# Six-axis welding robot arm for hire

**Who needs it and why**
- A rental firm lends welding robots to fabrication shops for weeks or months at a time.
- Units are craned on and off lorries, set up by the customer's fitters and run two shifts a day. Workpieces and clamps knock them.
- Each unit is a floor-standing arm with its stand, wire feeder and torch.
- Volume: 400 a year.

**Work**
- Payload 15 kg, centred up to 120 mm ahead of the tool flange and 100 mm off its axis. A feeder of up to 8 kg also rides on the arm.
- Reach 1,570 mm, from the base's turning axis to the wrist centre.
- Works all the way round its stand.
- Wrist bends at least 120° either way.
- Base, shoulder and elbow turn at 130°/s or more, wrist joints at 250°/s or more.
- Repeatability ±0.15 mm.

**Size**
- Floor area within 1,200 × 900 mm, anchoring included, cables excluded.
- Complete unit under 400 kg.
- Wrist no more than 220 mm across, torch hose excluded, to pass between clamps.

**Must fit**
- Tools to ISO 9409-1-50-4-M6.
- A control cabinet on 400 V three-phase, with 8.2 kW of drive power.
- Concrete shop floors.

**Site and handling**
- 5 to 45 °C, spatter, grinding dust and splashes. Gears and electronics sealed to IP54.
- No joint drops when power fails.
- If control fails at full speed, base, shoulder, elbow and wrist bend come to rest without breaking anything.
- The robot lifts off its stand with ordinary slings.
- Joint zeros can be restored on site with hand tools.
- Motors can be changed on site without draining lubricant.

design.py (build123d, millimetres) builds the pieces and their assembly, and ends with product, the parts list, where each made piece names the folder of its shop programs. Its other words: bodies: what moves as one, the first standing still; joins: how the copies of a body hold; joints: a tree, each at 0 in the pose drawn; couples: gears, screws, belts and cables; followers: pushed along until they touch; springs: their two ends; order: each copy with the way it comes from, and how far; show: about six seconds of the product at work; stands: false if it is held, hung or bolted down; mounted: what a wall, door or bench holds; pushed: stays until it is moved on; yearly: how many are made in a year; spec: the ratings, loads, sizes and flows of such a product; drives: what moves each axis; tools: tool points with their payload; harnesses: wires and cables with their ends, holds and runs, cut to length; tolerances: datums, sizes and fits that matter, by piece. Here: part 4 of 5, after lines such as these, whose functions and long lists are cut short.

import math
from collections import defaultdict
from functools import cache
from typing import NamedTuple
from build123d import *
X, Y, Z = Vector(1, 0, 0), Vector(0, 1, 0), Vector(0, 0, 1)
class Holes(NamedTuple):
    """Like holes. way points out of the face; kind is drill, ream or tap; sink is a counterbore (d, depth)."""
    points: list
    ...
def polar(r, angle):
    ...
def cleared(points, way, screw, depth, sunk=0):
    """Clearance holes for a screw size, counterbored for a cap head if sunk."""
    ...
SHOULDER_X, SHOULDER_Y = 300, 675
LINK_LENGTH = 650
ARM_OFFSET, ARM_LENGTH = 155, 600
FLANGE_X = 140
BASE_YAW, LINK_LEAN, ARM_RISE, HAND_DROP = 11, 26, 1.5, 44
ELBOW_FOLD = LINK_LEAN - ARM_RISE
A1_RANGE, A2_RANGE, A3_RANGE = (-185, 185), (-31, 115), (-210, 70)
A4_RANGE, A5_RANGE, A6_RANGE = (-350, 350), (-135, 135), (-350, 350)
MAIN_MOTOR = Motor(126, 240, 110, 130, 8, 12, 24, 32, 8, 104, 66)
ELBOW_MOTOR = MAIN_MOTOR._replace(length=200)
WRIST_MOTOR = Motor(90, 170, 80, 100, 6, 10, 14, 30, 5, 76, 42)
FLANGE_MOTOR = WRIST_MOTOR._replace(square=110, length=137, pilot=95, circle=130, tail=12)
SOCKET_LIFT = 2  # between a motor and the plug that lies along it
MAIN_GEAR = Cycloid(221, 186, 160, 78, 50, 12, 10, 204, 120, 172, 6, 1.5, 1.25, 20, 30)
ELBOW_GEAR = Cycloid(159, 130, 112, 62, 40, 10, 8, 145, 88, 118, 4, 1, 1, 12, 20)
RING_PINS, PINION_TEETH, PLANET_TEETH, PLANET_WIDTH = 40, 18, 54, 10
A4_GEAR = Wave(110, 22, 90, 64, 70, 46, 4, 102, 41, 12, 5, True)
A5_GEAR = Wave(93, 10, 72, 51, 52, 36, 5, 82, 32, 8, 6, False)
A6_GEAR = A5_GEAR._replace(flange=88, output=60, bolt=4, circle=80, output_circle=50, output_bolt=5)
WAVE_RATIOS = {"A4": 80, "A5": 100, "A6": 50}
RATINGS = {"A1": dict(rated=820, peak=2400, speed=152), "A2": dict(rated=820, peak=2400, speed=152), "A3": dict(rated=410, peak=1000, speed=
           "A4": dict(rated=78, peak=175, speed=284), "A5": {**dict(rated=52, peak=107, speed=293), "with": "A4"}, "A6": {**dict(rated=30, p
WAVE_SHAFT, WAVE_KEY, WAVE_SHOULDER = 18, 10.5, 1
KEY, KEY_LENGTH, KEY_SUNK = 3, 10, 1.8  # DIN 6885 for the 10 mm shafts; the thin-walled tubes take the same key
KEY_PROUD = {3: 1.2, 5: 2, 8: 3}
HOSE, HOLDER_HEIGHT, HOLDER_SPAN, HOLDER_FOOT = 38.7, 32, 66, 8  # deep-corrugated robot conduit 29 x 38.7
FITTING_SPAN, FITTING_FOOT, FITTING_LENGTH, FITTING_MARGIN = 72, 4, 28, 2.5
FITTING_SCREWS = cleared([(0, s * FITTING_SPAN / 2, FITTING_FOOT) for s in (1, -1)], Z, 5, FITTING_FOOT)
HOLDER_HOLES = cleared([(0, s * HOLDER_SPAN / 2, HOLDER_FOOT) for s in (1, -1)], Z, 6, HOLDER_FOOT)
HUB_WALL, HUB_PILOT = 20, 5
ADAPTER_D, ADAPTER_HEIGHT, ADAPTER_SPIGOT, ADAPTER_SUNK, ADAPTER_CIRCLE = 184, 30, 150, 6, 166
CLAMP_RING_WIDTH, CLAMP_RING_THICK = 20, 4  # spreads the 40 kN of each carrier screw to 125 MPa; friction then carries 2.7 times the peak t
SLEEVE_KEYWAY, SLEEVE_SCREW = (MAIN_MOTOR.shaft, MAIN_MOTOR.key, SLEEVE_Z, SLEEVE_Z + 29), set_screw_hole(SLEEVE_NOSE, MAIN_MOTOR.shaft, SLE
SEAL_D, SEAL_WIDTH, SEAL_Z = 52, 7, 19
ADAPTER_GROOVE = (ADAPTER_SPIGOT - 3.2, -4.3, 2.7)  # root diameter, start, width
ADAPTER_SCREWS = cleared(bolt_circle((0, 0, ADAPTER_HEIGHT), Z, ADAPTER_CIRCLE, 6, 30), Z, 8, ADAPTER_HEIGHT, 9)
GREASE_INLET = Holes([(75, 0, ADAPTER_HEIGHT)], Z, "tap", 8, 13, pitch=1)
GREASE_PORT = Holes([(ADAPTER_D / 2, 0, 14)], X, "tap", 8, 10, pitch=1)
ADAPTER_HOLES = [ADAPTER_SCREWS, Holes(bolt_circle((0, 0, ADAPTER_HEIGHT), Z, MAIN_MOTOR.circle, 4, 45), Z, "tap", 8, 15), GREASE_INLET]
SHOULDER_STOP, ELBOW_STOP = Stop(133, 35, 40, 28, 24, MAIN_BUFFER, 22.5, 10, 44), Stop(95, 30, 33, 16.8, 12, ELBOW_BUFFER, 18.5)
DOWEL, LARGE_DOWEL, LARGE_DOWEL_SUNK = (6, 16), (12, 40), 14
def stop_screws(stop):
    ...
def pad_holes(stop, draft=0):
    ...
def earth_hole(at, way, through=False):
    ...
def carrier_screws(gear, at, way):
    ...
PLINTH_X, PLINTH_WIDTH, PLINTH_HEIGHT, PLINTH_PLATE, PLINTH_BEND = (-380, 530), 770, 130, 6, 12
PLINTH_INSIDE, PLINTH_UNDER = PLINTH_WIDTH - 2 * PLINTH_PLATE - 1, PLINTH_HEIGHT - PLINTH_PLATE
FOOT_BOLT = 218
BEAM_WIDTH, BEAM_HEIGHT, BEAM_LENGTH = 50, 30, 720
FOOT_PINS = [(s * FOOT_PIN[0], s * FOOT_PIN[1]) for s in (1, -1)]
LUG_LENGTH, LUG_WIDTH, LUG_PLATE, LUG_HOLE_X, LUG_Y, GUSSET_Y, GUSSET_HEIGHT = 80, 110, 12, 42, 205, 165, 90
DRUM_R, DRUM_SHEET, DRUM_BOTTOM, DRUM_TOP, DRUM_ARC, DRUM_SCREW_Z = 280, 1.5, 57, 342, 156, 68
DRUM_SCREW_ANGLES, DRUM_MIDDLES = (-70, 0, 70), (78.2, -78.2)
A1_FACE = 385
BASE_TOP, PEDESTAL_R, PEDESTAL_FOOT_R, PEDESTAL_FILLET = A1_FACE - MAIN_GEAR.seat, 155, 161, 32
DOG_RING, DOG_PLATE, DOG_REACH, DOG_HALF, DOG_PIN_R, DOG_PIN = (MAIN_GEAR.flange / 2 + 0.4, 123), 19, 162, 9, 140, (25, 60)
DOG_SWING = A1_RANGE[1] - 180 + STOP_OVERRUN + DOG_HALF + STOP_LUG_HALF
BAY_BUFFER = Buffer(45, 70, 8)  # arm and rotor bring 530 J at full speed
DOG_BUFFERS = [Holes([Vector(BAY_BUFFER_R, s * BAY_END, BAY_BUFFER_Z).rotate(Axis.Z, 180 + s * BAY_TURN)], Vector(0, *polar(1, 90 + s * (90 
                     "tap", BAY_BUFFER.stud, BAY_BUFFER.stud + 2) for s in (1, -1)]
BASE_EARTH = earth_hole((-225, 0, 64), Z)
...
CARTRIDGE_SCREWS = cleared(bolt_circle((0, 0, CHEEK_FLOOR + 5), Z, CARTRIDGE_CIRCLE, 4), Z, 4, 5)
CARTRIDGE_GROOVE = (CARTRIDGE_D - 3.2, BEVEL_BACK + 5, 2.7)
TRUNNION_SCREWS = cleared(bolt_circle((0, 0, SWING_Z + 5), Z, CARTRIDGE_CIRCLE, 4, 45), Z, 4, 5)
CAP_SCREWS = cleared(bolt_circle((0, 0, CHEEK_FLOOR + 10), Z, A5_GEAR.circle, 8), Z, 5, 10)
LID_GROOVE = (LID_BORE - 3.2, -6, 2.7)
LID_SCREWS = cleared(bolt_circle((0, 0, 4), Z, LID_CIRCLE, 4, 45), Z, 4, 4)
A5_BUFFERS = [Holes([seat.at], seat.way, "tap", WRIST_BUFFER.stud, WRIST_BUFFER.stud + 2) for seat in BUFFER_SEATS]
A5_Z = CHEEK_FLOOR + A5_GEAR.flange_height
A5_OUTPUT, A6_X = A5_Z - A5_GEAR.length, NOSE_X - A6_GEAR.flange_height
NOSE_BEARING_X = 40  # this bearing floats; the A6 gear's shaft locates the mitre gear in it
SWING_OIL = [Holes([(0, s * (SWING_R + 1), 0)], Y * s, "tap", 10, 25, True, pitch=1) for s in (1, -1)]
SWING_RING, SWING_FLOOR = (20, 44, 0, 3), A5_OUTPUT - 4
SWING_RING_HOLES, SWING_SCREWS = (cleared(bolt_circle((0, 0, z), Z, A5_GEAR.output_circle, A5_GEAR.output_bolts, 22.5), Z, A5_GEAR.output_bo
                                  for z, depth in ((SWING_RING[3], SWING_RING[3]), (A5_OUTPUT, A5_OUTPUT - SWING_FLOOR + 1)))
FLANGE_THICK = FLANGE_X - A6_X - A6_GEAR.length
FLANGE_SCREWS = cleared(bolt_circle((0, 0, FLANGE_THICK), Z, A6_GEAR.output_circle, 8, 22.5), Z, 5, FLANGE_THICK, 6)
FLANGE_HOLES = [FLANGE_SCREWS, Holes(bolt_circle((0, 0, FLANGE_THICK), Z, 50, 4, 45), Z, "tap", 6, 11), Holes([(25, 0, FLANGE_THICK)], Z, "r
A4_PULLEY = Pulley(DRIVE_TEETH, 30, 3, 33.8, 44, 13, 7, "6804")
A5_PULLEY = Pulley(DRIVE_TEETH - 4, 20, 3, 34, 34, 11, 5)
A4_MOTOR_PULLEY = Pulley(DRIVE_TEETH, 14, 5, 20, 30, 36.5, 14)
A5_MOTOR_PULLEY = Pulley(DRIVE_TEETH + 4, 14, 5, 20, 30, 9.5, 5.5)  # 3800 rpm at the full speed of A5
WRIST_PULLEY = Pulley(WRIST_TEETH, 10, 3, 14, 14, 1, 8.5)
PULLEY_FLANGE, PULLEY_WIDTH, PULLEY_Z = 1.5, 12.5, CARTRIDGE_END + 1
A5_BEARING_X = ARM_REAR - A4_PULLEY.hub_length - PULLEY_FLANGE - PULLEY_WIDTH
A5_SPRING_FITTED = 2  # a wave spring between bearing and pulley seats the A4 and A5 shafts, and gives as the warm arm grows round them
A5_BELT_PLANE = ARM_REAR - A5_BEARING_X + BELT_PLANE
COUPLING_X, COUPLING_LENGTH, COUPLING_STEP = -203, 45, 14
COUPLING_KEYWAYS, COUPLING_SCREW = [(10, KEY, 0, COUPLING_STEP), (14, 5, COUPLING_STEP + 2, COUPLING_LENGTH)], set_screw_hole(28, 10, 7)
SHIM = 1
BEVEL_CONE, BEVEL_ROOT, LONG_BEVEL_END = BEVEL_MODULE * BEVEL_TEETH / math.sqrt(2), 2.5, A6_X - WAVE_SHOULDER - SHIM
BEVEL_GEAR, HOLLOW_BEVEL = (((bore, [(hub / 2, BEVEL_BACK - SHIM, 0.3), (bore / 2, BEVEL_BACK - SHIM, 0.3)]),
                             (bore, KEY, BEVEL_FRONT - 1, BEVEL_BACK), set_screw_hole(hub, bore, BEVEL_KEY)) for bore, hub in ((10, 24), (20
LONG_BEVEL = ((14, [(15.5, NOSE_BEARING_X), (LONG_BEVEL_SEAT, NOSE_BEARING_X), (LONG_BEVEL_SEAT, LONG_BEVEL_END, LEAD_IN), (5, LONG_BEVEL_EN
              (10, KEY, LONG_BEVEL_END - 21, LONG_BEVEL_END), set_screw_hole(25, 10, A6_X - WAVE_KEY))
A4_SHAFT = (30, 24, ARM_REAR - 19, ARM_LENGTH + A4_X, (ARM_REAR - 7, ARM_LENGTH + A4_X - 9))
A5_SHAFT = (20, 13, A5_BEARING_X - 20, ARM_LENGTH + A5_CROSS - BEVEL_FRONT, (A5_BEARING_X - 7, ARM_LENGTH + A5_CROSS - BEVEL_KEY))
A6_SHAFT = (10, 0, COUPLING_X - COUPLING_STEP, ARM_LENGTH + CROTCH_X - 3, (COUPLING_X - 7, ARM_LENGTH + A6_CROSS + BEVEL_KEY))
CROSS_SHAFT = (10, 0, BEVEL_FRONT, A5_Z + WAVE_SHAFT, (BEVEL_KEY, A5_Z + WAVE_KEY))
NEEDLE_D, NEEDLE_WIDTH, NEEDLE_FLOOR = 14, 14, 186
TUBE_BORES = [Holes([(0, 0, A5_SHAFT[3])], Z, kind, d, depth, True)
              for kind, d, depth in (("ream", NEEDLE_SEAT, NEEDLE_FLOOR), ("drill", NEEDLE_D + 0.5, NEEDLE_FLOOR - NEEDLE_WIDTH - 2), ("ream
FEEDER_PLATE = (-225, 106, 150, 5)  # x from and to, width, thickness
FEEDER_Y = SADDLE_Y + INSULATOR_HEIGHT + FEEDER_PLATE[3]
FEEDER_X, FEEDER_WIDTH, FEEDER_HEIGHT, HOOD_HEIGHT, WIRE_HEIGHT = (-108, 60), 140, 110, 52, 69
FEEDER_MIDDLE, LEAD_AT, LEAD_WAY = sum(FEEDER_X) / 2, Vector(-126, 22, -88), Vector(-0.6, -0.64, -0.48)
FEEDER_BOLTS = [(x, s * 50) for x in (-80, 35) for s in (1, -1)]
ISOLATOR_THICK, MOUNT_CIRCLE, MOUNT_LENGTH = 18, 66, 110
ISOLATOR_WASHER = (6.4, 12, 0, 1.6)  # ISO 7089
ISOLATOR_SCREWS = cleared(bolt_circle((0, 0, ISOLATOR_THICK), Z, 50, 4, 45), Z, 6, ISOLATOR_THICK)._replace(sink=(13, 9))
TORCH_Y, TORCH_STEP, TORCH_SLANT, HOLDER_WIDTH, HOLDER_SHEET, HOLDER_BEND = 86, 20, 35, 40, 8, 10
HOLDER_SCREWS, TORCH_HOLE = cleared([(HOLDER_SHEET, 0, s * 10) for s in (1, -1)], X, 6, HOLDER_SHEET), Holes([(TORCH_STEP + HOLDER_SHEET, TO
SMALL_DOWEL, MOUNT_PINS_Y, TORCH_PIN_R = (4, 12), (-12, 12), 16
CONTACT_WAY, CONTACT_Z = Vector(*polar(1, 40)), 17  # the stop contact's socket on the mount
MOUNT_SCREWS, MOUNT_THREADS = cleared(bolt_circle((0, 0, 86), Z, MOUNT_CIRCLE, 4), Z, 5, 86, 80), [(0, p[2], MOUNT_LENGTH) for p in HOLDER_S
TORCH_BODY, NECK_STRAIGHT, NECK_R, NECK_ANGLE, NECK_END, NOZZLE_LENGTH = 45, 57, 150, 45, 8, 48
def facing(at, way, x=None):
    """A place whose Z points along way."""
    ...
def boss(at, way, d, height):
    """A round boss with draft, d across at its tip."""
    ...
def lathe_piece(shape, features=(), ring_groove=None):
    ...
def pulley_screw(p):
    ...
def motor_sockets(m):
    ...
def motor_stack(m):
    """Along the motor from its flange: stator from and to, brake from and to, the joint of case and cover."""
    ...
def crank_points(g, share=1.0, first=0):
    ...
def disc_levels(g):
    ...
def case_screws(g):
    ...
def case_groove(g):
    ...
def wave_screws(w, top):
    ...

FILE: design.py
def make_torch_connector():
    return lathe_piece([(0, 0), (21, 0), (21, 20, 2), (15, 20), (15, 72), (0, 72)])


def make_collision_mount():
    grooves = [point for z in (26, 54) for point in ((36, z), (32, z + 2), (32, z + 9), (36, z + 11))]
    shape = [(0, 0), (37, 0), (37, 8), *grooves, (36, 86, -7), (19, 86), (19, MOUNT_LENGTH), (0, MOUNT_LENGTH)]
    with BuildPart() as mount:
        add(lathe_piece(shape, [MOUNT_SCREWS, Holes(MOUNT_THREADS, Z, "bore", 6, 14), Holes([(y, 0, MOUNT_LENGTH) for y in MOUNT_PINS_Y], Z, "bore", SMALL_DOWEL[0], 6)]))
        add(boss(CONTACT_WAY * 34 + Z * CONTACT_Z, CONTACT_WAY, 10, 6))
    return mount.part


def make_torch_body():
    shape = [(0, -TORCH_BODY), (15, -TORCH_BODY), (18, 12 - TORCH_BODY), (18, -20), (20, -16), (20, 0, 0.5), (12, 0), (12, HOLDER_SHEET + 12), (0, HOLDER_SHEET + 12)]
    return lathe_piece(shape, [Holes([(-TORCH_PIN_R, 0, 0)], Z, "bore", SMALL_DOWEL[0], 6)])


def make_neck_nut():
    return lathe_piece([(0, 12.5), (12, 12.5), (12, 0), (15, 0, 1), (15, 20, 2), (11, 20), (11, NECK_STRAIGHT, 1), (0, NECK_STRAIGHT)])


def make_torch_neck():
    """Along X from the end of its nut, bending toward -Y."""
    with BuildPart() as neck:
        with BuildLine():
            bend = JernArc((0, 0), (1, 0), NECK_R, -NECK_ANGLE)
            PolarLine(bend @ 1, NECK_END, -NECK_ANGLE)
        with BuildSketch(Plane.YZ):
            Circle(8.5)
            Circle(2.5, mode=Mode.SUBTRACT)
        sweep()
    return neck.part


def make_gas_nozzle():
    return lathe_piece([(5, 0), (11, 0, 1), (11, NOZZLE_LENGTH - 14), (8, NOZZLE_LENGTH), (6.5, NOZZLE_LENGTH), (9, NOZZLE_LENGTH - 15), (9, 5), (5, 5)])


def make_contact_tip():
    return lathe_piece([(0.6, 0), (5, 0), (5, 18), (4, 18), (4, 40), (2, NOZZLE_LENGTH - 1), (0.6, NOZZLE_LENGTH - 1)])


# ================================================================ where each copy stands, in the order of assembly
PLINTH = Rot(0, 0, BASE_YAW)
BASE = PLINTH * Pos(0, 0, PLINTH_HEIGHT)
COLUMN = Pos(0, 0, PLINTH_HEIGHT) * Location(Plane.XZ)
SHOULDER = COLUMN * Pos(SHOULDER_X, SHOULDER_Y)
LINK = SHOULDER * Rot(0, 0, 90 + LINK_LEAN)
ARM = LINK * Pos(LINK_LENGTH, 0) * Rot(0, 0, -90 - ELBOW_FOLD)
WRIST = ARM * Pos(ARM_LENGTH, ARM_OFFSET)
HAND = WRIST * Rot(0, 0, -HAND_DROP)
A4_LINE = ARM * facing((0, ARM_OFFSET, 0), X, Y)
A6_LINE = HAND * facing((0, 0, 0), X, Y)
OVER = Rot(180, 0, 0)

PLACES, BODIES, SOCKETS, EARTHS = defaultdict(list), defaultdict(list), {}, {}
ORDER, JOINS, JOINTS, COUPLES, DRIVES = [], [], [], [], []


def up(z):
    return Pos(0, 0, z)


def spot(frame, *point):
    return [round(v, 4) for v in (frame * Pos(*point)).position]


def heading(frame, way=Z):
    return [round(v, 6) for v in (frame * Pos(way)).position - frame.position]


def put(piece, body, *places):
    """Adds copies of a piece to a body, and gives their names."""
    names = [f"{piece}-{len(PLACES[piece]) + k + 1}" for k in range(len(places))]
    PLACES[piece] += places
    BODIES[body] += names
    return names


def step(names, frame, way=Z, travel=80):
    return {"put": names, "from": heading(frame, way), "travel": travel}


def led_in(names, frame, *moves):
    """A step of several straight moves, from the place outward."""
    return {"put": names, "path": [heading(frame, move) for move in moves]}


def group(name, steps, frame, way=Z, travel=150):
    return [{"group": name, "steps": steps}, step(["@" + name], frame, way, travel)]


def join(kind, ones, others):
    JOINS.extend([a, b, kind] for a in ones for b in others)


def pressed(piece, body, frame, into, way=Z, travel=80):
    names = put(piece, body, frame)
    join("press", names, into)
    return step(names, frame, way, travel)


def screwed(piece, body, frame, holes, lift=0):
    """The step that puts a screw in each of these holes; lift is what it clamps in front of them."""
    lift -= holes.sink[1] if holes.sink else 0
    return step(put(piece, body, *(frame * facing(Vector(p) + holes.way * lift, holes.way) for p in holes.points)), frame, holes.way, 70)


def hinge(name, on, moves, frame, way=Z, **more):
    JOINTS.append({"name": name, "type": "hinge", "on": on, "moves": moves, "at": spot(frame, 0, 0, 0), "axis": heading(frame, way), **more})


def couple(follows, drive, between, **how):
    COUPLES.append({"follows": follows, "drive": drive, "between": between, **how})


def bearing(name, frame, turns, stands, seat, shaft=()):
    """Both rings of a ball bearing: the outer one tight in seat, which is warmed to take it, and the inner one tight on shaft. Where none is given, the ring is not pressed."""
    inner, outer = put(f"Bearing {name} inner ring", turns, frame), put(f"Bearing {name} outer ring", stands, frame)
    join("press", outer, seat)
    join("press", inner, shaft)
    return inner + outer


def key(body, frame, d, z):
    return step(put("Key", body, frame * Pos(d / 2 - KEY_SUNK, 0, z)), frame, X, 5)


def set_screw(body, frame, bore, width, hole, length=0):
    outside, _, z = hole.points[0]
    tip = bore / 2 + KEY_PROUD[width]
    length = length or (10 if outside - tip > 10 else 5)
    return step(put(f"Set screw M4x{length}", body, frame * facing((tip + length, 0, z), X)), frame, X, 14)


def motor(kind, m, axis, frame, body, turns, spin, sockets):
    """A servomotor and its two angled sockets, which point the given ways on its link. Gives its step."""
    case, rotor = put(f"{kind} motor case", body, frame), put(f"{kind} motor rotor", turns, frame * Rot(0, 0, spin))
    parts = [name for part in ("stator", "brake", "resolver", "cover") for name in put(f"{kind} motor {part}", body, frame)]
    parts += put(f"{kind} motor bearing", body, frame * up(-12), frame * up(motor_stack(m)[-1]))
    for use, at, way, (plug, d) in zip(("power", "signal"), motor_sockets(m), sockets, (("M23", 28) if m.stator > 100 else ("M17", 22), ("M17", 22))):
        place = facing(spot(frame, *at), heading(frame, Y), heading(COLUMN if body == "column" else ARM, Vector(way)))
        parts += put(f"{kind} motor {use} socket", body, place)
        SOCKETS[axis, use] = {"on": parts[-1], "by": plug, "at": spot(place, d, 0, d / 2 + SOCKET_LIFT), "out": heading(place, X)}
    DRIVES.append({"joint": axis, "by": parts[:1] + rotor, **RATINGS[axis], "brake": True})
    return {"put": case + rotor + parts}


def cycloid(kind, g, axis, frame, turn, inner, outer, sense):
    """A two-stage cycloidal reducer: its carrier is on the body inner, and its case, turned so far against it, on the body outer.
    sense is 1 where the carrier is the output. Gives the steps that bolt the case down, the crankshafts and their angle."""
    case_frame, crank_angle = frame * Rot(0, 0, turn), RING_PINS * turn - 90
    case = put(f"{kind} reducer case", outer, case_frame)
    parts = case + put(f"{kind} reducer carrier", inner, frame) + put(f"{kind} reducer seal", outer, frame * up(7))
    parts += put(f"{kind} reducer bearing", outer, frame * up(g.length / 2), frame * up(g.length / 2) * OVER)
    cranks = []
    for k, (x, y) in enumerate(crank_points(g), 1):
        cranks += put(f"{kind} reducer crankshaft", f"{axis} crank {k}", frame * Pos(x, y) * Rot(0, 0, crank_angle))
        hinge(f"{axis} crank {k}", inner, f"{axis} crank {k}", frame * Pos(x, y, g.length / 2))
    discs = []
    for k, (s, z, side) in enumerate(zip((1, -1), disc_levels(g), (Rot(0, 0, 0), OVER)), 1):
        middle = frame * Pos(*polar(s * g.throw, crank_angle), z + g.disc / 2)
        discs += put(f"{kind} reducer disc", f"{axis} disc {k}", middle * side)
        hinge(f"{axis} disc {k}", f"{axis} crank 1", f"{axis} disc {k}", middle * Pos(*crank_points(g)[0]))
    if sense > 0:
        couple(f"{axis} crank 1", axis, [cranks[0], parts[1]], ratio=RING_PINS, unit=True)
        couple(f"{axis} disc 1", f"{axis} crank 1", [discs[0], cranks[0]], ratio=-1, unit=True)
    else:
        couple(f"{axis} disc 1", axis, [discs[0], *case], ratio=RING_PINS, unit=True)
        couple(f"{axis} crank 1", f"{axis} disc 1", [cranks[0], discs[0]], ratio=-1, unit=True)
    couple(f"{axis} disc 2", f"{axis} crank 1", [discs[1], cranks[0]], ratio=-1, unit=True)
    seal = put(f"{kind} reducer O-ring", outer, frame * up(case_groove(g)[1] + 1.35))
    face_seal = put(f"{kind} carrier O-ring", inner, frame * up(0.8))
    steps = group(f"{axis} reducer", [{"put": parts + cranks + discs}, step(seal, frame), step(face_seal, frame, -Z)], frame, -Z)
    return steps + [screwed(f"Cap screw M{g.bolt}x{5 * round((2 * g.disc + 15) / 5)}", outer, case_frame, case_screws(g))], cranks, crank_angle


def main_drive(kind, g, m, axis, frame, body, cranks, crank_angle, sockets):
    """The steps on a main joint's motor side: carrier screws on their ring, adapter, and the motor with its pinion."""
    turns, seat, face = f"{axis} rotor", frame * up(-HUB_WALL) * OVER, frame * up(-HUB_WALL - ADAPTER_HEIGHT) * Rot(0, 0, 90)
    spin = 180 / PINION_TEETH - crank_angle * PLANET_TEETH / PINION_TEETH
    adapter, pinion = put("Motor adapter", body, seat), put(f"{kind} pinion", turns, frame * Rot(0, 0, spin))
    hinge(turns, body, turns, face)
    couple(turns, f"{axis} crank 1", pinion + cranks[:1], ratio=-PLANET_TEETH / PINION_TEETH)
    for k in (2, 3):
        couple(f"{axis} crank {k}", turns, [cranks[k - 1], *pinion], ratio=-PINION_TEETH / PLANET_TEETH)
    return [step(put(f"{kind} clamp ring", body, seat * up(-ADAPTER_SUNK)), seat, Z, 350), screwed(f"Cap screw M{g.bolt}x{35 if g.bolt == 10 else 30}", body, frame, carrier_screws(g, (0, 0, 0), Z), CLAMP_RING_THICK),
            *group(f"{axis} adapter", [{"put": adapter}, pressed("Pinion seal", body, seat * up(SEAL_Z + SEAL_WIDTH) * OVER, adapter, -Z), step(put("Adapter O-ring", body, seat * up(ADAPTER_GROOVE[1] + 1.35)), seat, -Z),
                                       screwed("Grease plug", body, seat, GREASE_PORT), screwed("Grease plug" if axis == "A1" else "Grease nipple", body, seat, GREASE_INLET)], seat, Z, 350),
            screwed("Cap screw M8x35", body, seat, ADAPTER_SCREWS),
            *group(f"{axis} motor", [motor(kind, m, axis, face, body, turns, spin - 90, sockets), step(pinion, frame), set_screw(turns, frame * Rot(0, 0, spin), m.shaft, m.key, SLEEVE_SCREW, 3)], seat, Z, 450),
            screwed("Cap screw M8x25", body, seat, ADAPTER_HOLES[1], m.flange)]


def stop_block(kind, stop, body, frame, pads=()):
    """A stop block on the casting of its body, with a buffer in each of these holes."""
    block = put(f"{kind} stop", body, frame)
    dowel = pressed("Large dowel", body, frame * Pos(stop.r, 0, -LARGE_DOWEL_SUNK), [f"{body.capitalize()}-1"])
    steps = group(f"{block[0]} with buffer", [{"put": block}, *(screwed(f"{kind} buffer", body, frame, hole) for hole in pads)], frame) if pads else [step(block, frame)]
    return [dowel, *steps, screwed(f"Cap screw M{stop.bolt}x{stop.height + 5}", body, frame, stop_screws(stop))]


def earth_stud(name, body, frame, hole, out):
    """A screw that clamps an earth lug on bare metal; the wires leave along out."""
    seat = frame * facing(hole.points[0], hole.way)
    steps = [screwed("Earth lock washer", body, frame, hole, EARTH_LUG), screwed("Earth screw", body, frame, hole, EARTH_LUG + EARTH_WASHER[3])]
    EARTHS[f"{name} earth"] = {"on": steps[1]["put"][0], "by": "ring M5", "at": spot(seat, 0, 0, 0), "out": heading(frame, Vector(out).normalized()), "row": heading(seat)}
    return steps


def hose_fitting(body, frame, length):
    return [step(put("Hose fitting", body, frame), frame), screwed(f"Cap screw M5x{length}", body, frame, FITTING_SCREWS)]


def hose_holder(body, frame):
    return [step(put("Hose holder", body, frame), frame, Z, 120), screwed("Cap screw M6x20", body, frame, HOLDER_HOLES)]


def wrist_belt(axis, frame, centres):
    """A toothed belt and its idler; frame lies on the floor under one pulley, with X toward the other. Gives the steps and the belt."""
    post = frame * Pos(centres / 2, IDLER_Y)
    eccentric, band = put("Idler eccentric", "wrist", post), put(f"{axis} wrist belt", "wrist", frame * up(BELT_PLANE))
    rings = bearing("6001", post * up(IDLER_Z), "wrist", "wrist", [], eccentric)  # the outer ring turns with the belt
    return [step(band, frame), *group(f"{axis} idler", [{"put": eccentric}, step(rings, post)], post), screwed("Cap screw M5x35", "wrist", post, IDLER_SCREW)], band[0]


def cross_shaft(turns, body, housing, frame, housing_frame):
    """A short shaft on two bearings in its housing, with a mitre gear inside. Gives the steps and the gear."""
    sleeve, shaft, gear = put(housing, body, housing_frame), put("Cross shaft", turns, frame), put("Bevel gear", turns, frame)
    hinge(turns, body, turns, frame * up(BEVEL_BACK + 18))
    steps = [{"put": sleeve}, pressed("Cross shaft seal", body, frame * up(CROSS_SEAL_FLOOR) * OVER, sleeve), step(put("Cartridge O-ring", body, frame * up(CARTRIDGE_GROOVE[1] + 1.35)), frame, -Z),
             step(bearing("6000", frame * up(BEVEL_BACK), turns, body, sleeve), frame, -Z), step(bearing("6000", frame * up(CARTRIDGE_END - 8), turns, body, sleeve), frame),
             step(shaft, frame), step(put("Shim ring", turns, frame * up(CARTRIDGE_END)), frame), step(put("Gear shim", turns, frame * up(BEVEL_BACK - SHIM)), frame, -Z),
             *(key(turns, frame, CROSS_SHAFT[0], z) for z in CROSS_SHAFT[4]), step(gear, frame, -Z), set_screw(turns, frame, CROSS_SHAFT[0], KEY, BEVEL_GEAR[2])]
    return group(turns, steps, frame), gear


def pulley_on(name, p, body, frame, way=Z):
    wheel = put(name, body, frame)
    return [step(wheel, frame, way), set_screw(body, frame, p.bore, p.key, pulley_screw(p))], wheel

def lay_plinth():
    top = put("Plinth top", "base", PLINTH)
    beams = put("Plinth beam", "base", *(PLINTH * Rot(0, 0, a) * Pos(FOOT_BOLT, 0, PLINTH_UNDER - BEAM_HEIGHT) for a in (0, 180)))
    ribs = put("Plinth rib", "base", *(PLINTH * Location(Plane.YZ.offset(s * FOOT_BOLT + BEAM_WIDTH / 2 - 11)) for s in (1, -1)))
    steps = [{"put": top}, step(beams, PLINTH, -Z, 150), step(ribs, PLINTH, -Z, 150)]
    join("weld", beams + ribs, top)  # each rib's ends are fillet welded to the side walls
    JOINS.extend([rib, beam, "weld"] for rib, beam in zip(ribs, beams))
    for x, turn in zip(PLINTH_X, (180, 0)):
        face = PLINTH * Pos(x, 0) * Rot(0, 0, turn) * Pos(-PLINTH_PLATE, 0)
        end = put("Plinth end", "base", face * Location(Plane.YZ.offset(-PLINTH_PLATE)))
        lugs = put("Anchor lug", "base", *(face * Pos(0, s * LUG_Y) for s in (1, -1)))
        gussets = put("Gusset", "base", *(face * Pos(0, s * GUSSET_Y + PLINTH_PLATE / 2, LUG_PLATE) * Location(Plane.XZ) for s in (1, -1)))
        join("weld", end, top + lugs + gussets)
        JOINS.extend([gusset, lug, "weld"] for gusset, lug in zip(gussets, lugs))
        steps += [step(names, face, X) for names in (end, lugs, gussets)]
    ORDER.extend([{"group": "plinth", "steps": steps}, {"put": ["@plinth"]}, step(put("Floor anchor", "base", *(at * Pos(LUG_HOLE_X, 0, LUG_PLATE) for at in PLACES["Anchor lug"])), PLINTH),
                  *(pressed("Large dowel", "base", PLINTH * Pos(x, y, PLINTH_UNDER - LARGE_DOWEL_SUNK), [beam]) for (x, y), beam in zip(FOOT_PINS, beams))])


def on_panel(y, z):
    return BASE * facing((PANEL_X, y, z), -X, -Y)


A1_FRAME, A2_FRAME, A3_FRAME = COLUMN * facing((0, A1_FACE, 0), -Y, X), SHOULDER * up(A2_FACE), ARM * up(A3_FACE)
BRACKET_FRAME = COLUMN * up(BRACKET_Z)
BOX = BRACKET_FRAME * Pos(*BOX_AT, BRACKET_WEB + BOX_DEPTH) * Rot(0, 180, 0)
DECK_SOCKET = COLUMN * facing(SOCKET_AT, Y, (SOCKET_LEAN.X, 0, SOCKET_LEAN.Z))
FEEDER = ARM * Pos(0, FEEDER_Y)
MOUNT = A6_LINE * up(FLANGE_X + ISOLATOR_THICK)
TORCH = HAND * Pos(FLANGE_X + ISOLATOR_THICK + MOUNT_LENGTH + TORCH_STEP, TORCH_Y)
NECK = TORCH * Pos(HOLDER_SHEET + NECK_STRAIGHT, 0)
NOZZLE = NECK * Pos(0, -NECK_R) * Rot(0, 0, -NECK_ANGLE) * facing((NECK_END, NECK_R, 0), X)


def lay_base_and_column():
    pivot = BASE * up(BASE_TOP) * Rot(0, 0, 180)
    dog = put("Trailing stop", "trailing stop", pivot)
    hinge("trailing stop", "base", "trailing stop", pivot * up(DOG_PLATE / 2), range=[-DOG_SWING, DOG_SWING])
    gear, cranks, angle = cycloid("Main", MAIN_GEAR, "A1", A1_FRAME, -BASE_YAW, "column", "base", 1)
    power, data = on_panel(*POWER_INLET), on_panel(*DATA_INLET)
    ORDER.extend([step(put("Base", "base", BASE), BASE), screwed("Foot washer", "base", BASE, FOOT_HOLES), screwed("Foot bolt", "base", BASE, FOOT_HOLES, 3), *gear, screwed("Grease plug", "base", BASE, GREASE_OUTLET),
                  *(led_in(screwed("Stop buffer", "base", BASE, hole)["put"], BASE, hole.way * (BAY_BUFFER.stud + 2), Z * 150) for hole in DOG_BUFFERS),
                  *group("trailing stop", [{"put": dog}, pressed("Stop pin", "trailing stop", pivot * Pos(DOG_PIN_R, 0, DOG_PLATE - DOG_PIN[1]), dog, -Z)], BASE),
                  *hose_holder("base", BASE * Rot(0, 0, LOOP_ANGLE - 90) * Pos(0, LOOP_R, LOOP_PAD)), *earth_stud("base", "base", BASE, BASE_EARTH, Y),
                  *group("panel", [{"put": put("Connector panel", "base", BASE)}, step(put("Power inlet", "base", power), power), screwed("Cap screw M4x10", "base", BASE, PANEL_THREADS[0], 4),
                                   step(put("Data inlet", "base", data), data), step(put("Inlet nut", "base", data * up(-PANEL_SHEET - 4)), data, -Z),
                                   *earth_stud("panel", "base", BASE, earth_hole((PANEL_X + PANEL_SHEET, *EARTH_STUD), X), -Z)], power),
                  screwed("Button screw M5x12", "base", BASE, PANEL_HOLES, PANEL_SHEET),
                  *group("column", [{"put": put("Column", "column", COLUMN)},
                                    *(s for at, hole in zip(A2_STOPS, pad_holes(SHOULDER_STOP)[::-1]) for s in stop_block("Shoulder", SHOULDER_STOP, "column", COLUMN * at, [hole])),
                                    *(s for a in HANGER_ANGLES for s in hose_holder("column", COLUMN * Rot(0, a, 0) * facing((HANGER_R, HANGER_Y, 0), -Y, Z))),
                                    screwed("Gauge cartridge", "column", COLUMN, GAUGE_HOLES), screwed("Filler nipple", "column", COLUMN, FILLER_THREAD), screwed("Filler cap", "column", COLUMN, FILLER_THREAD),
                                    screwed("Oil plug", "column", COLUMN, FILLER_PORT, -3), screwed("Thread plug", "column", COLUMN, EYE_BOLT_THREAD),
                                    *earth_stud("column", "column", COLUMN, COLUMN_EARTH, (-1, 0.8, 2))], BASE),
                  *main_drive("Main", MAIN_GEAR, MAIN_MOTOR, "A1", A1_FRAME, "column", cranks, angle, ((0, -4, -3), (0, -6, 5)))])
    tilted = DECK_SOCKET * Rot(0, SOCKET_TILT, 0)
    sole, tube, flange = put("Socket foot", "column", DECK_SOCKET), put("Deck hose socket", "column", tilted), put("Socket flange", "column", tilted * up(SOCKET_LENGTH))
    join("snap", ["Filler cap-1"], ["Filler nipple-1"])
    join("weld", tube, sole + flange)
    ORDER.extend([step(put("Rear bracket", "column", COLUMN), COLUMN, Y, 400),
                  screwed("Cap screw M10x35", "column", COLUMN, BRACKET_THREADS, BRACKET_FOOT[3]),
                  step(put("Cable gland", "column", *(BRACKET_FRAME * Pos(x, y) * OVER for x, y, _ in BRACKET_HOLES[1].points)), COLUMN, -Z, 30),
                  pressed("Deck grommet", "column", COLUMN * facing(RISER_AT, Y), ["Column-1"], Z, 30),
                  step(put("Tie mount", "column", *(COLUMN * Pos(p) * OVER for p in TIE_HOLES.points)), COLUMN, -Z, 30), screwed("Button screw M5x12", "column", COLUMN, TIE_HOLES, 3),
                  *group("deck socket", [{"put": sole}, step(tube, tilted), step(flange, tilted)], DECK_SOCKET, Z, 80),
                  screwed("Cap screw M6x16", "column", COLUMN, cleared([SOCKET_AT + p for p in SOCKET_SCREWS], Y, 6, 0), SOCKET_PLATE), *hose_fitting("column", tilted * up(SOCKET_LENGTH + SOCKET_PLATE), 10)])


def lay_link_and_arm():
    shoulder, a2_cranks, a2_angle = cycloid("Main", MAIN_GEAR, "A2", A2_FRAME, 90 + LINK_LEAN, "column", "link arm", -1)
    elbow, a3_cranks, a3_angle = cycloid("Elbow", ELBOW_GEAR, "A3", A3_FRAME, 90 + ELBOW_FOLD, "arm", "link arm", 1)
    steps = [{"put": put("Link arm", "link arm", LINK)}, *shoulder, *elbow, *stop_block("Shoulder", SHOULDER_STOP, "link arm", LINK * A2_LUG), *(screwed("Elbow buffer", "link arm", LINK, hole) for hole in A3_BUFFERS),
             *earth_stud("link", "link arm", LINK, LINK_EARTH, -X), *hose_holder("link arm", LINK * Pos(LINK_HOLDER)), screwed("Grease plug", "link arm", LINK, LINK_OUTLETS),
             *hose_fitting("link arm", LINK * OUTLET.location, 16)]
    for name, at, angles in (("Wear strip", WEAR_STRIP_AT, WEAR_SCREWS), ("Cam rail", CAM_RAIL_AT, CAM_SCREWS)):
        frame = LINK * up(STRIP_Z) * Rot(0, 0, at)
        steps += [step(put(name, "link arm", frame), frame), screwed("Button screw M5x12", "link arm", frame, cleared([polar(STRIP_SCREW_R, a) for a in angles], Z, 5, 0), STRIP_THICK)]
    guard, rail = put("Hose guard", "arm", ARM * up(COLLAR_Z)), put("Guard rail", "arm", ARM * up(COLLAR_Z + GUARD_SHEET + RAIL_D / 2))
    join("weld", rail, guard)
    ORDER.extend([*group("link arm", steps, LINK), *main_drive("Main", MAIN_GEAR, MAIN_MOTOR, "A2", A2_FRAME, "column", a2_cranks, a2_angle, (-Y, -Y)),
                  *group("arm", [{"put": put("Arm", "arm", ARM)}, *group("guard", [{"put": guard}, step(rail, ARM)], ARM),
                                 screwed("Button screw M5x12", "arm", ARM, cleared(GUARD_SCREWS, Z, 5, 0), GUARD_SHEET), *hose_fitting("arm", ARM * ENTRY.location, 16),
                                 *earth_stud("arm", "arm", ARM, ARM_EARTH, X), pressed("Arm grommet", "arm", ARM * Pos(EXIT_AT) * OVER, ["Arm-1"], Z, 30),
                                 step(put("Tie mount", "arm", *(ARM * Pos(p) * OVER for p in ARM_TIES.points)), ARM, -Z, 30), screwed("Button screw M5x12", "arm", ARM, ARM_TIES, 3)], ARM, -Z),
                  *main_drive("Elbow", ELBOW_GEAR, ELBOW_MOTOR, "A3", A3_FRAME, "arm", a3_cranks, a3_angle, (Y, Y))])


def strain_wave(axis, frame, fixed, moving, turns, sense=1):
    """A strain wave gear with its crossed-roller bearing. Gives its parts, the wave generator last."""
    flex, generator = put(f"{axis} flexspline", moving, frame), put(f"{axis} wave generator", turns, frame)
    hinge(turns, fixed, turns, frame)
    couple(turns, axis, generator + flex, ratio=-sense * WAVE_RATIOS[axis], unit=True)
    output = frame * Rot(0, 0, HAND_DROP if axis == "A5" else 0)
    return put(f"{axis} circular spline", fixed, frame) + put(f"{axis} crossed-roller bearing", fixed, frame) + put(f"{axis} gear output", moving, output) + flex + generator


def wrist_steps():
    """The wrist is built, filled and run in on the bench, with the A5 and A6 shafts standing out of its rear."""
    seat, a4, neck = A4_LINE * up(ARM_FRONT), A4_LINE * up(ARM_LENGTH + A4_X), A4_LINE * up(ARM_LENGTH + FORK_REAR)
    housing, fork = put("Wrist housing", "arm", seat), put("Wrist fork", "wrist", WRIST)
    steps = [{"put": housing}, step(strain_wave("A4", a4, "arm", "wrist", "A4 shaft"), a4, Z, 120), screwed("Cap screw M4x30", "arm", a4, wave_screws(A4_GEAR, True)),
             pressed("Wrist seal", "arm", seat * up(SEAL_FLOOR + WRIST_SEAL[2]) * OVER, housing, -Z),
             *group("fork", [{"put": fork}, pressed("Seal ring", "wrist", A4_LINE * up(ARM_LENGTH + SEAL_SHOULDER) * OVER, fork),
                             pressed("Tube seal", "wrist", neck * up(TUBE_SEAL_FLOOR - TUBE_SEAL[2]), fork, -Z), step(bearing("6804", neck, "A5 shaft", "wrist", fork), neck, -Z)], neck),
             step(put("Fork clamp ring", "wrist", neck * up(FORK_SCREWS.depth)), neck, Z, 360), {**screwed("Cap screw M5x30", "wrist", WRIST, FORK_SCREWS, FORK_RING[3]), "travel": 360}]

    # Two shafts, one inside the other.
    apex5, apex6, lid_frame = A4_LINE * up(ARM_LENGTH + A5_CROSS) * OVER, A4_LINE * up(ARM_LENGTH + A6_CROSS), A4_LINE * up(ARM_LENGTH + CROTCH_X)
    tube, spacer, lid = put("A5 shaft", "A5 shaft", A4_LINE), put("Shaft spacer", "A5 shaft", apex5), put("Gear lid", "wrist", lid_frame)
    pinion5, pinion6 = put("Hollow bevel gear", "A5 shaft", apex5), put("Bevel gear", "A6 shaft", apex6)
    join("glue", spacer, tube)  # retaining compound keeps the oil from creeping under it
    hinge("A5 shaft", "wrist", "A5 shaft", neck * up(3), -Z)
    hinge("A6 shaft", "wrist", "A6 shaft", lid_frame * up(-6))
    steps += [*group("A5 shaft", [{"put": tube}, pressed("Needle bearing", "A5 shaft", A4_LINE * up(A5_SHAFT[3] - NEEDLE_FLOOR), tube, Z, 200),
                                  pressed("Core seal", "A5 shaft", A4_LINE * up(A5_SHAFT[3] - TUBE_BORES[2].depth), tube),
                                  key("A5 shaft", A4_LINE, A5_SHAFT[0], A5_SHAFT[4][1]), step(pinion5, A4_LINE), set_screw("A5 shaft", apex5, A5_SHAFT[0], KEY, HOLLOW_BEVEL[2]),
                                  step(put("Hollow gear shim", "A5 shaft", apex5 * up(BEVEL_BACK - SHIM)), apex5, Z, 620), step(spacer, apex5, Z, 620)], A4_LINE, Z, 900),
              *group("A6 shaft", [{"put": put("A6 shaft", "A6 shaft", A4_LINE)}, key("A6 shaft", A4_LINE, A6_SHAFT[0], A6_SHAFT[4][1]), step(pinion6, A4_LINE),
                                  set_screw("A6 shaft", apex6, A6_SHAFT[0], KEY, BEVEL_GEAR[2]), step(put("Gear shim", "A6 shaft", apex6 * up(BEVEL_BACK - SHIM)), apex6)], A4_LINE, Z, 900),
              *group("gear lid", [{"put": lid}, step(bearing("6900", lid_frame * up(-9), "A6 shaft", "wrist", lid), lid_frame, -Z),
                                  step(put("Lid O-ring", "wrist", lid_frame * up(LID_GROOVE[1] + 1.35)), lid_frame, -Z),
                                  *(screwed("Wrist buffer", "wrist", lid_frame, hole) for hole in A5_BUFFERS)], lid_frame, Z, 220),
              screwed("Cap screw M4x10", "wrist", lid_frame, LID_SCREWS)]

    # The swing housing, from A5 outward.
    a5, a6, flange = WRIST * up(A5_Z) * OVER, A6_LINE * up(A6_X), A6_LINE * up(FLANGE_X - FLANGE_THICK)
    swing, long_gear, mesh = put("Swing housing", "swing", HAND), put("Long bevel gear", "A6 input", A6_LINE), Rot(0, 0, 180 / BEVEL_TEETH)
    axle_steps, axle_gear = cross_shaft("A6 axle", "swing", "Trunnion", HAND * OVER * mesh, HAND * OVER)
    couple("A6 axle", "A6 input", axle_gear + long_gear, ratio=-1)
    cap, clamp = put("Bearing cap", "wrist", WRIST * OVER), HAND * up(SWING_FLOOR) * OVER
    steps += [step(swing, HAND, X, 160), step(strain_wave("A5", a5, "wrist", "swing", "A5 input", -1), WRIST), screwed("Cap screw M5x20", "wrist", a5, wave_screws(A5_GEAR, False)),
              key("A5 input", a5, CROSS_SHAFT[0], -WAVE_KEY),
              step(put("Swing clamp ring", "swing", clamp), clamp, Z, 150), {**screwed("Cap screw M6x16", "swing", clamp, SWING_RING_HOLES), "travel": 150},
              *axle_steps, screwed("Cap screw M4x12", "swing", HAND * OVER, TRUNNION_SCREWS),
              *group("bearing cap", [{"put": cap}, step(bearing("6808", WRIST * OVER * up(60), "swing", "wrist", cap), WRIST)], WRIST, -Z), screwed("Cap screw M5x20", "wrist", WRIST * OVER, CAP_SCREWS),
              step(put("Nose O-ring", "swing", a6 * up(-0.75)), a6),
              *group("A6 gear", [{"put": strain_wave("A6", a6, "swing", "flange", "A6 input")}, step(put("Gear shim", "A6 input", A6_LINE * up(LONG_BEVEL_END)), A6_LINE, -Z),
                                 key("A6 input", a6, CROSS_SHAFT[0], -WAVE_KEY),
                                 *group("A6 input", [{"put": long_gear}, step(bearing("6005", A6_LINE * up(NOSE_BEARING_X), "A6 input", "swing", [], long_gear), A6_LINE)], A6_LINE, -Z),
                                 set_screw("A6 input", A6_LINE, CROSS_SHAFT[0], KEY, LONG_BEVEL[2])], A6_LINE),
              screwed("Cap screw M4x20", "swing", a6, wave_screws(A6_GEAR, True)),
              *group("tool flange", [{"put": put("Tool flange", "flange", flange)}, pressed("Dowel", "flange", flange * Pos(FLANGE_HOLES[2].points[0]) * up(-DOWEL[1] / 2), ["Tool flange-1"])], flange),
              screwed("Cap screw M5x20", "flange", flange, FLANGE_SCREWS)]

    # Each cheek holds a cross shaft and a belt.
    for axis, x, side, pinion, driven, wheel_frame in (("A5", A5_CROSS, WRIST, pinion5, "A5 input", WRIST), ("A6", A6_CROSS, WRIST * OVER, pinion6, "A6 axle", HAND * OVER * mesh)):
        turns, frame = f"{axis} cross shaft", side * Pos(x, 0)
        shaft_steps, gear = cross_shaft(turns, "wrist", "Cartridge", frame * Rot(0, 0, 90) * mesh, frame)
        driver_steps, driver = pulley_on("Wrist pulley", WRIST_PULLEY, turns, frame * Rot(0, 0, 90) * mesh * up(PULLEY_Z))
        wheel_steps, wheel = pulley_on("Wrist pulley", WRIST_PULLEY, driven, wheel_frame * up(CROSS_SHAFT[3]) * OVER, -Z)
        belt_steps, band = wrist_belt(axis, side * up(CHEEK_FLOOR) * Rot(0, 0, 180), -x)
        couple(turns, driven, driver + wheel, belt=band)
        couple(f"{axis} shaft", turns, pinion + gear, ratio=-1)
        steps += [*shaft_steps, screwed("Cap screw M4x12", "wrist", frame, CARTRIDGE_SCREWS), *driver_steps, *belt_steps, *wheel_steps,
                  step(put("Wrist cover", "wrist", side * up(CHEEK_Z)), side), screwed("Cap screw M4x16", "wrist", side * up(CHEEK_Z), COVER_SCREWS)]
    guard = put("Guard tube", "arm", A4_LINE)
    join("glue", guard, housing)
    steps.append(step(guard, A4_LINE, -Z, 500))
    return steps + [screwed("Oil plug", body, frame, hole) for body, frame, holes in (("wrist", WRIST, FORK_OIL), ("swing", HAND, SWING_OIL)) for hole in holes]


def lay_wrist():
    """The wrist goes on as a unit, and is bolted through the arm from its rear. Gives the pulleys at the rear ends of the A4 and A5 shafts."""
    ORDER.extend([pressed("Diamond pin", "arm", A4_LINE * Pos(HOUSING_CIRCLE / 2, 0, ARM_FRONT - 8), ["Arm-1"]), *group("wrist", wrist_steps(), A4_LINE, Z, 500)])
    pads = cleared([pad.at for pad in WRIST_PADS], -X, 10, FRONT_WALL)
    ORDER.extend({**screwed(piece, "arm", ARM, pads, lift), "travel": 450} for piece, lift in (("Wrist washer", 0), ("Cap screw M10x40", WRIST_WASHER[3])))
    rear4, rear5 = A4_LINE * up(ARM_REAR) * OVER, A4_LINE * up(A5_BEARING_X) * OVER
    steps4, wheel4 = pulley_on("A4 pulley", A4_PULLEY, "A4 shaft", rear4)
    steps5, wheel5 = pulley_on("A5 pulley", A5_PULLEY, "A5 shaft", rear5 * up(A5_SPRING_FITTED))
    ORDER.extend([*group("A4 shaft", [{"put": put("A4 shaft", "A4 shaft", A4_LINE)}, key("A4 shaft", A4_LINE, A4_SHAFT[0], A4_SHAFT[4][1])], rear4, Z, 520),
                  step(bearing("6806", rear4 * up(-7), "A4 shaft", "arm", []), rear4), key("A4 shaft", A4_LINE, A4_SHAFT[0], A4_SHAFT[4][0]), *steps4,
                  step(bearing("6804", rear5 * up(-7), "A5 shaft", "A4 shaft", wheel4), rear5), step(put("A5 wave spring", "A5 shaft", rear5), rear5),
                  key("A5 shaft", A4_LINE, A5_SHAFT[0], A5_SHAFT[4][0]), *steps5])
    return wheel4, wheel5


def lay_wrist_motors(wheels):
    coupling = A4_LINE * up(COUPLING_X) * OVER
    ORDER.extend([key("A6 shaft", A4_LINE, A6_SHAFT[0], A6_SHAFT[4][0]), step(put("Coupling", "A6 shaft", coupling), coupling), set_screw("A6 shaft", coupling, A6_SHAFT[0], KEY, COUPLING_SCREW),
                  step(put("Wave spring", "A6 shaft", coupling * up(COUPLING_STEP)), coupling)])
    motors = []
    for axis, side, height, p, wheel, top, sockets in (("A4", -1, BELT_PLANE, A4_MOTOR_PULLEY, wheels[0], -Y, [Y] * 2), ("A5", 1, A5_BELT_PLANE, A5_MOTOR_PULLEY, wheels[1], -Z, [(1, 0, -2)] * 2)):
        turns, face = f"{axis} rotor", ARM * facing(MOTOR_SEATS[axis], X, top)
        band = put(f"{axis} motor belt", "arm", ARM * rear_belt_frame(side) * up(height))
        driver_steps, driver = pulley_on(f"{axis} motor pulley", p, turns, face * up(2))
        hinge(turns, "arm", turns, face)
        couple(turns, f"{axis} shaft", driver + wheel, belt=band[0])
        ORDER.append(step(band, ARM, -X))
        motors += group(f"{axis} motor", [motor("Wrist", WRIST_MOTOR, axis, face, "arm", turns, 0, sockets), *driver_steps], ARM, -X)
    motors += group("A6 motor", [motor("Flange", FLANGE_MOTOR, "A6", ARM * facing(MOTOR_SEATS["A6"], X, -Z), "arm", "A6 shaft", 90, [(1, 0, -3), (1, 0, -6)])], ARM, -X)
    motor_screws, lid = cleared([p for holes in MOTOR_THREADS for p in holes.points], -X, MOTOR_SCREW, 0), ARM * BELT_LID_AT
    ORDER.extend([*(pressed("Dowel", "arm", ARM * facing((ARM_REAR + 8, y, z), -X), ["Arm-1"]) for y, z in BELT_CASE_DOWELS),
                  step(put("Belt case", "arm", ARM), ARM, -X, 140), screwed("Cap screw M6x70", "arm", ARM, BELT_CASE_SCREWS), *motors,
                  screwed("Motor washer", "arm", ARM, motor_screws, WRIST_MOTOR.flange), screwed("Cap screw M5x20", "arm", ARM, motor_screws, WRIST_MOTOR.flange + MOTOR_WASHER[3]),
                  step(put("Belt lid", "arm", lid), lid, Z, 20), {**screwed("Button screw M5x8", "arm", ARM, BELT_LID_THREADS, BELT_LID[2]), "travel": 20}])

def lay_covers():
    power, data = on_panel(*POWER_INLET), on_panel(*DATA_INLET)
    for name, body, hatch in (("Link hatch", "link arm", LINK * Pos(*HATCH_AT, HATCH_Z)), ("Arm hatch", "arm", ARM * Pos(HAND_HOLE_AT) * OVER)):
        ORDER.extend([step(put(name, body, hatch), hatch), screwed("Button screw M5x8", body, hatch, cleared(HATCH_SCREWS, Z, 5, 0), HATCH_SHEET)])
    ORDER.extend([*group("resolver box", [{"put": put("Resolver box", "column", BOX)}, step(put("Box O-ring", "column", BOX * up(BOX_DEPTH - BOX_GROOVE_DEPTH / 2)), BOX),
                                          step(put("Resolver board", "column", BOX * up(STANDOFF)), BOX), screwed("Cap screw M3x6", "column", BOX, BOARD_THREADS, BOARD_THICK)], COLUMN),
                  screwed("Button screw M5x12", "column", BRACKET_FRAME, BRACKET_HOLES[0], BOX_FLANGE - BOX_SPOT_FACE[1]),
                  step(put("Tie mount", "column", BOX * LEAD_MOUNT), COLUMN, Z, 30), screwed("Button screw M5x12", "column", BOX, LEAD_TIE, 3),
                  step(put("Tie mount", "column", COLUMN * Pos(CHEEK_TIE.points[0]) * Rot(0, 0, CHEEK_TIE_SLOPE) * OVER), COLUMN, -Z, 30), screwed("Button screw M5x12", "column", COLUMN, CHEEK_TIE, 3),
                  *(step(put("Drum half", "base", BASE * Rot(0, 0, a)), BASE * Rot(0, 0, a), X, 300) for a in DRUM_MIDDLES),
                  *(screwed("Button screw M5x12", "base", BASE, holes, DRUM_SHEET) for holes in DRUM_HOLES),
                  step(put("Power plug", "base", power), power), step(put("Data plug", "base", data), data)])
    join("clamp", ["Power plug-1"], ["Power inlet-1"])


def lay_welding_gear():
    wire, thickness = FEEDER * facing((FEEDER_X[1] + 32, WIRE_HEIGHT, 0), X), FEEDER_PLATE[3]
    feeder = [name for part in ("housing", "rolls", "door", "hood") for name in put(f"Feeder {part}", "arm", FEEDER)] + put("Feeder motor", "arm", FEEDER * Pos(FEEDER_MIDDLE, WIRE_HEIGHT))
    feeder += put("Torch connector", "arm", wire) + put("Connector ring", "arm", wire) + put("Feeder knob", "arm", FEEDER * Pos(FEEDER_MIDDLE, FEEDER_HEIGHT / 2 - 8, FEEDER_WIDTH / 2))
    disc, holder, shank = A6_LINE * up(FLANGE_X), TORCH * Pos(-TORCH_STEP, -TORCH_Y), TORCH * facing((0, 0, 0), X, Y)
    neck = put("Neck nut", "flange", TORCH * facing((HOLDER_SHEET, 0, 0), X)) + put("Torch neck", "flange", NECK) + put("Gas nozzle", "flange", NOZZLE) + put("Contact tip", "flange", NOZZLE)
    ORDER.extend([screwed("Insulator", "arm", ARM, cleared(INSULATORS, Y, 8, 0)),
                  *group("feeder", [{"put": put("Feeder plate", "arm", FEEDER * facing((0, 0, 0), -Y, X))}, step(feeder, FEEDER, Y),
                                    screwed("Cap screw M6x16", "arm", FEEDER, cleared([(x, 0, z) for x, z in FEEDER_BOLTS], -Y, 6, 0), thickness)], FEEDER, Y),
                  screwed("Cap screw M8x16", "arm", ARM, cleared(INSULATORS, Y, 8, 0), INSULATOR_HEIGHT + thickness),
                  step(put("Isolator", "flange", disc), disc), screwed("Isolator washer", "flange", disc, ISOLATOR_SCREWS),
                  screwed("Cap screw M6x20", "flange", disc, ISOLATOR_SCREWS, ISOLATOR_WASHER[3]),
                  step(put("Collision mount", "flange", MOUNT), MOUNT), screwed("Cap screw M5x16", "flange", MOUNT, MOUNT_SCREWS),
                  *(pressed(pin, "flange", MOUNT * Pos(y, 0, MOUNT_LENGTH - SMALL_DOWEL[1] / 2), ["Collision mount-1"]) for pin, y in zip(("Small dowel", "Small diamond pin"), MOUNT_PINS_Y)),
                  step(put("Torch holder", "flange", holder), MOUNT), screwed("Cap screw M6x20", "flange", holder, HOLDER_SCREWS),
                  pressed("Small diamond pin", "flange", shank * Pos(-TORCH_PIN_R, 0, SMALL_DOWEL[1] / 2) * OVER, ["Torch holder-1"], Z, 30), step(put("Torch body", "flange", shank), MOUNT, -Z, 30), step(neck, MOUNT)])


def from_pose(limits, angle):
    return [limit - angle for limit in limits]


hinge("A1", "base", "column", A1_FRAME * up(MAIN_GEAR.length / 2), -Z, range=from_pose(A1_RANGE, -BASE_YAW))
hinge("A2", "column", "link arm", SHOULDER * up(LINK_FACE), -Z, range=from_pose(A2_RANGE, -LINK_LEAN))
hinge("A3", "link arm", "arm", ARM * up(LINK_FACE), -Z, range=from_pose(A3_RANGE, ELBOW_FOLD))
hinge("A4", "arm", "wrist", WRIST * Pos(FORK_REAR - 9, 0), X, range=list(A4_RANGE))
hinge("A5", "wrist", "swing", WRIST, range=from_pose(A5_RANGE, -HAND_DROP))
hinge("A6", "swing", "flange", HAND * Pos(A6_X + A6_GEAR.length - 9, 0), X, range=list(A6_RANGE))
lay_plinth()
lay_base_and_column()
lay_link_and_arm()
lay_wrist_motors(lay_wrist())
lay_covers()
lay_welding_gear()


# ================================================================ wiring
# Rails, all from the cabinet, whose stop button and contactors cut the drives and drop the brakes:
#   3 x 400 V from six servo drivers, by the heavy-duty plug and one screened cable a motor: A1 and A2 6.5 A, A3 4 A, A4 to A6 1.6 A; peaks are three times that.
#   24 V from the brake output, by two more cores of each motor cable: 0.8 A a brake.
#   24 V 0.5 A for the resolver board, by the data plug and data cable, which also carries RS-422 both ways. The board makes 12 V, 5 V and 3.3 V.
#   7 V 8 kHz to each resolver from an exciter of its own on the board; sine, cosine and the winding's thermistor come back in the same screened cable.
#   Protective earth comes by the heavy-duty plug's leading earth contact, and bonds panel, base, column, link arm and arm. Each motor cable has an earth core besides.
#   Welding current (350 A at 60% duty, which heats as 270 A), gas, wire and 42 V for the feeder come from the welding set by the welding lead.
#   The collision mount's contact opens the cabinet's 24 V stop loop, which reaches it by the welding lead, the feeder, the torch hose and the torch's contact lead.
DATA_NETS = ["+24V", "GND", "TX_P", "TX_N", "RX_P", "RX_N", "+24V", "GND"]
CORE_COLOURS = ["white", "brown", "green", "yellow", "grey", "pink", "blue", "red"]  # DIN 47100
MOTOR_CABLES = {1: (1, 8.8, 6.5), 2: (1, 8.8, 6.5), 3: (0.75, 8.1, 4), 4: (0.5, 7.2, 1.6), 5: (0.5, 7.2, 1.6), 6: (0.5, 7.2, 1.6)}  # mm2, diameter, amps
CONDUIT, GLAND_TAIL, DATA_TAIL = "conduit 29", 47, 45


def resolver_nets(axis):
    return [f"EXC{axis}_P", f"EXC{axis}_N", f"SIN{axis}_N", f"SIN{axis}_P", f"COS{axis}_P", f"COS{axis}_N", f"TEMP{axis}", "GND"]


def led(frame, *points):
    return [spot(frame, *p) for p in points]


def held(piece, copy, at, along, **more):
    frame = PLACES[piece][copy - 1]
    return {"by": f"{piece}-{copy}", "at": spot(frame, *at), "along": heading(frame, along), **more}


def tied(copy, d):
    hold = held("Tie mount", copy, (0, 16, 8.2 + d / 2), X)
    return {"tie": hold.pop("by"), **hold}


def breakout(frame, at, along):
    return {"at": spot(frame, *at), "along": heading(frame, Vector(along).normalized())}


def motor_cable(axis):
    area, d, amps = MOTOR_CABLES[axis]
    cores = [(f"U{axis}", 1, "black", amps), (f"V{axis}", 2, "brown", amps), ("PE", 3, "green-yellow", 0), (f"BRAKE{axis}_P", 4, "red", 0.8), (f"BRAKE{axis}_N", 5, "blue", 0.8), (f"W{axis}", 6, "grey", amps)]
    return {"kind": f"6x{area} screened robot cable 600 V", "d": d, "from": "inlet", "to": f"motor{axis}", "cores": [[net, str(6 * axis - 6 + pin), str(pin), *rest] for net, pin, *rest in cores]}


def signal_cable(start, plug, nets):
    return {"kind": "8x0.14 screened robot cable, twisted pairs", "d": 5.4, "from": start, "to": f"J{plug}",
            "cores": [[net, str(pin), str(pin), colour, 0.25 if plug == 7 else 0.05] for pin, (net, colour) in enumerate(zip(nets, CORE_COLOURS), 1)]}


def motor_end(axis, use, poles):
    end = SOCKETS[f"A{axis}", use]
    return {**end, "by": f"{end['by']} {poles}", "keyed": f"axis {axis} on a marker sleeve"}


def board_end(plug):
    return {"board": "Resolver board-1", "ref": f"J{plug}", "fitted_in_place": True, "keyed": "each lies behind its own gland"}


def gland(plug):
    return held("Cable gland", plug, (0, 0, 6), Z, after="@resolver box")


def main_harness():
    power, data = on_panel(*POWER_INLET), on_panel(*DATA_INLET)
    ends = {"inlet": {"on": "Connector panel-1", "drawn": "Power inlet-1", "by": "heavy-duty 40", "at": spot(power, 0, 0, -8), "out": heading(power, -Z), "amps": 16, "fitted_in_place": True},
            "data": {"on": "Connector panel-1", "drawn": "Data inlet-1", "by": "M23 8", "at": spot(data, 0, 0, -10), "out": heading(data, -Z), "fitted_in_place": True},
            **EARTHS, **{f"motor{k}": motor_end(k, "power", 6) for k in range(1, 7)}, **{f"resolver{k}": motor_end(k, "signal", 8) for k in range(3, 7)}, **{f"J{k}": board_end(k) for k in range(3, 8)}}
    holds = {**{name: held("Hose holder", k, (0, 0, HOLDER_HEIGHT), X) for k, name in enumerate(("foot", "hanger1", "hanger2", "link"), 1)}, "arm": tied(3, 19),
             "riser": held("Deck grommet", 1, (0, 0, 0), Z), **{f"gland{k}": gland(k) for k in range(3, 8)}, "cheek": tied(1, MOTOR_CABLES[2][1]),
             **{name: held("Hose fitting", k, (0, 0, FITTING_LENGTH / 2), Z) for k, name in enumerate(("deck", "outlet", "entry"), 1)},
             "behind panel": breakout(BASE, (-196, 112, 130), (0.5, 0.65, -0.55)), "under deck": breakout(COLUMN, under_deck(228, 150, 317), (-0.48, 0, 0.88)),
             "tube": {"tie": "Guard tube-1", "at": spot(A4_LINE, *polar(GUARD_TUBE[1] / 2 + 11.5, 210), CABLE_TIE_X), "along": heading(A4_LINE, Vector(*polar(0.8, 300), -0.6))}, "window": held("Arm grommet", 1, (0, 0, 0), Z)}
    loop = led(BASE, *((*polar(228, a), z) for a, z in ((95, 80), (60, 80), (28, 80), (-4, 90), (-24, 195), (-4, 300), (28, 312), (60, 315), (90, 317))))
    runs = [{"via": ["inlet", 205, *led(BASE, (-245, 42, 240), (-215, 80, 175)), "behind panel"], "cover": "ties"}, ["data", 285, *led(BASE, (-235, -40, 250), (-225, 50, 165)), "behind panel"],
            ["panel earth", 235, *led(BASE, (-280, -35, 155), (-235, 60, 150)), "behind panel"], ["base earth", 150, *led(BASE, (-228, 60, 125)), "behind panel"], ["behind panel", 111, "foot"],
            ["riser", 165, *led(COLUMN, (-200, 435, -55)), "column earth"], ["link", 155, *led(LINK, (255, 0, 185)), "link earth"], ["window", 155, *led(ARM, (20, 195, -120)), "arm earth"],
            {"via": ["foot", 1460, *loop, "hanger1"], "cover": CONDUIT}, ["hanger1", 104, "under deck"], ["under deck", 155, *led(COLUMN, (-220, 335, -40)), "riser"],
            ["riser", 255, *led(COLUMN, (-190, 460, -50), (-115, 480, -85)), "motor1"], ["riser", 400, *led(COLUMN, (-195, 465, -70), (-80, 455, -128)), "cheek", 250, *led(COLUMN, (185, 480, -145)), "motor2"],
            *(["riser", 205, *led(COLUMN, ((2 * (BOX_AT[0] - BOARD_PLUGS[k - 1][0]) + RISER_AT.X) / 3, 495, 25)), f"gland{k}", DATA_TAIL if k == 7 else GLAND_TAIL, f"J{k}"] for k in range(3, 8)),
            {"via": ["under deck", 417, *led(COLUMN, *(under_deck(HANGER_R, a, 317) for a in (180, 205, 230))), "hanger2"], "cover": CONDUIT},
            {"via": ["hanger2", 355, *led(COLUMN, under_deck(215, 275, 318), under_deck(200, 298, 340)), "deck"], "cover": "ties"},
            {"via": ["deck", 583, *led(COLUMN, (255, 545, 218), (288, 640, HOSE_Z)), *led(LINK, (80, -22, HOSE_Z), (210, 0, 222)), "link"], "cover": CONDUIT},
            {"via": ["link", 220, "outlet"], "cover": "ties"},
            {"via": ["outlet", 800, *led(LINK, (615, 55, 270), (670, 5, 345), (675, -90, 395), (640, -200, 375), (590, -285, 270), (575, -285, 160)), "entry"], "cover": CONDUIT},
            {"via": ["entry", 195, "tube", 96, "window"], "cover": "ties"}, {"via": ["window", 220, "arm"], "cover": "ties"}, ["window", 220, "motor3"], ["window", 220, "resolver3"],
            ["arm", 255, *led(ARM, (-190, 172, -124), (-300, 155, -118)), "motor4"], ["arm", 295, *led(ARM, (-190, 172, -134), (-330, 165, -125)), "resolver4"],
            ["arm", 265, *led(ARM, (-190, 138, -124), (-245, 115, -115), (-280, 92, -65)), "motor5"], ["arm", 295, *led(ARM, (-190, 138, -134), (-265, 115, -120), (-310, 92, -65)), "resolver5"],
            ["arm", 250, *led(ARM, (-280, 205, -125)), "motor6"], ["arm", 275, *led(ARM, (-305, 205, -130)), "resolver6"]]
    bonded = ["inlet.PE", *(f"{name} earth.1" for name in ("panel", "base", "column", "link", "arm"))]
    return {"name": "Main", "after": "@A6 motor", "ends": ends, "holds": holds, "runs": runs, "wires": [["PE", a, b, "4 mm2 flex green-yellow"] for a, b in zip(bonded, bonded[1:])],
            "cables": [*(motor_cable(k) for k in range(1, 7)), *(signal_cable(f"resolver{k}", k, resolver_nets(k)) for k in range(3, 7)), signal_cable("data", 7, DATA_NETS)]}


def resolver_harnesses():
    ways = {1: [140, *led(COLUMN, (-95, 540, 48))], 2: [225, *led(COLUMN, (185, 530, -165)), "cheek", 420, *led(COLUMN, (-70, 515, -125), (-135, 520, -40))]}
    return [{"name": f"Resolver A{k}", "after": "@A6 motor", "ends": {"resolver": motor_end(k, "signal", 8), f"J{k}": board_end(k)}, "holds": {"gland": gland(k), **({"cheek": tied(2, 5.4)} if k == 2 else {})},
             "runs": [["resolver", *way, "gland", GLAND_TAIL, f"J{k}"]], "cables": [signal_cable("resolver", k, resolver_nets(k))]} for k, way in ways.items()]
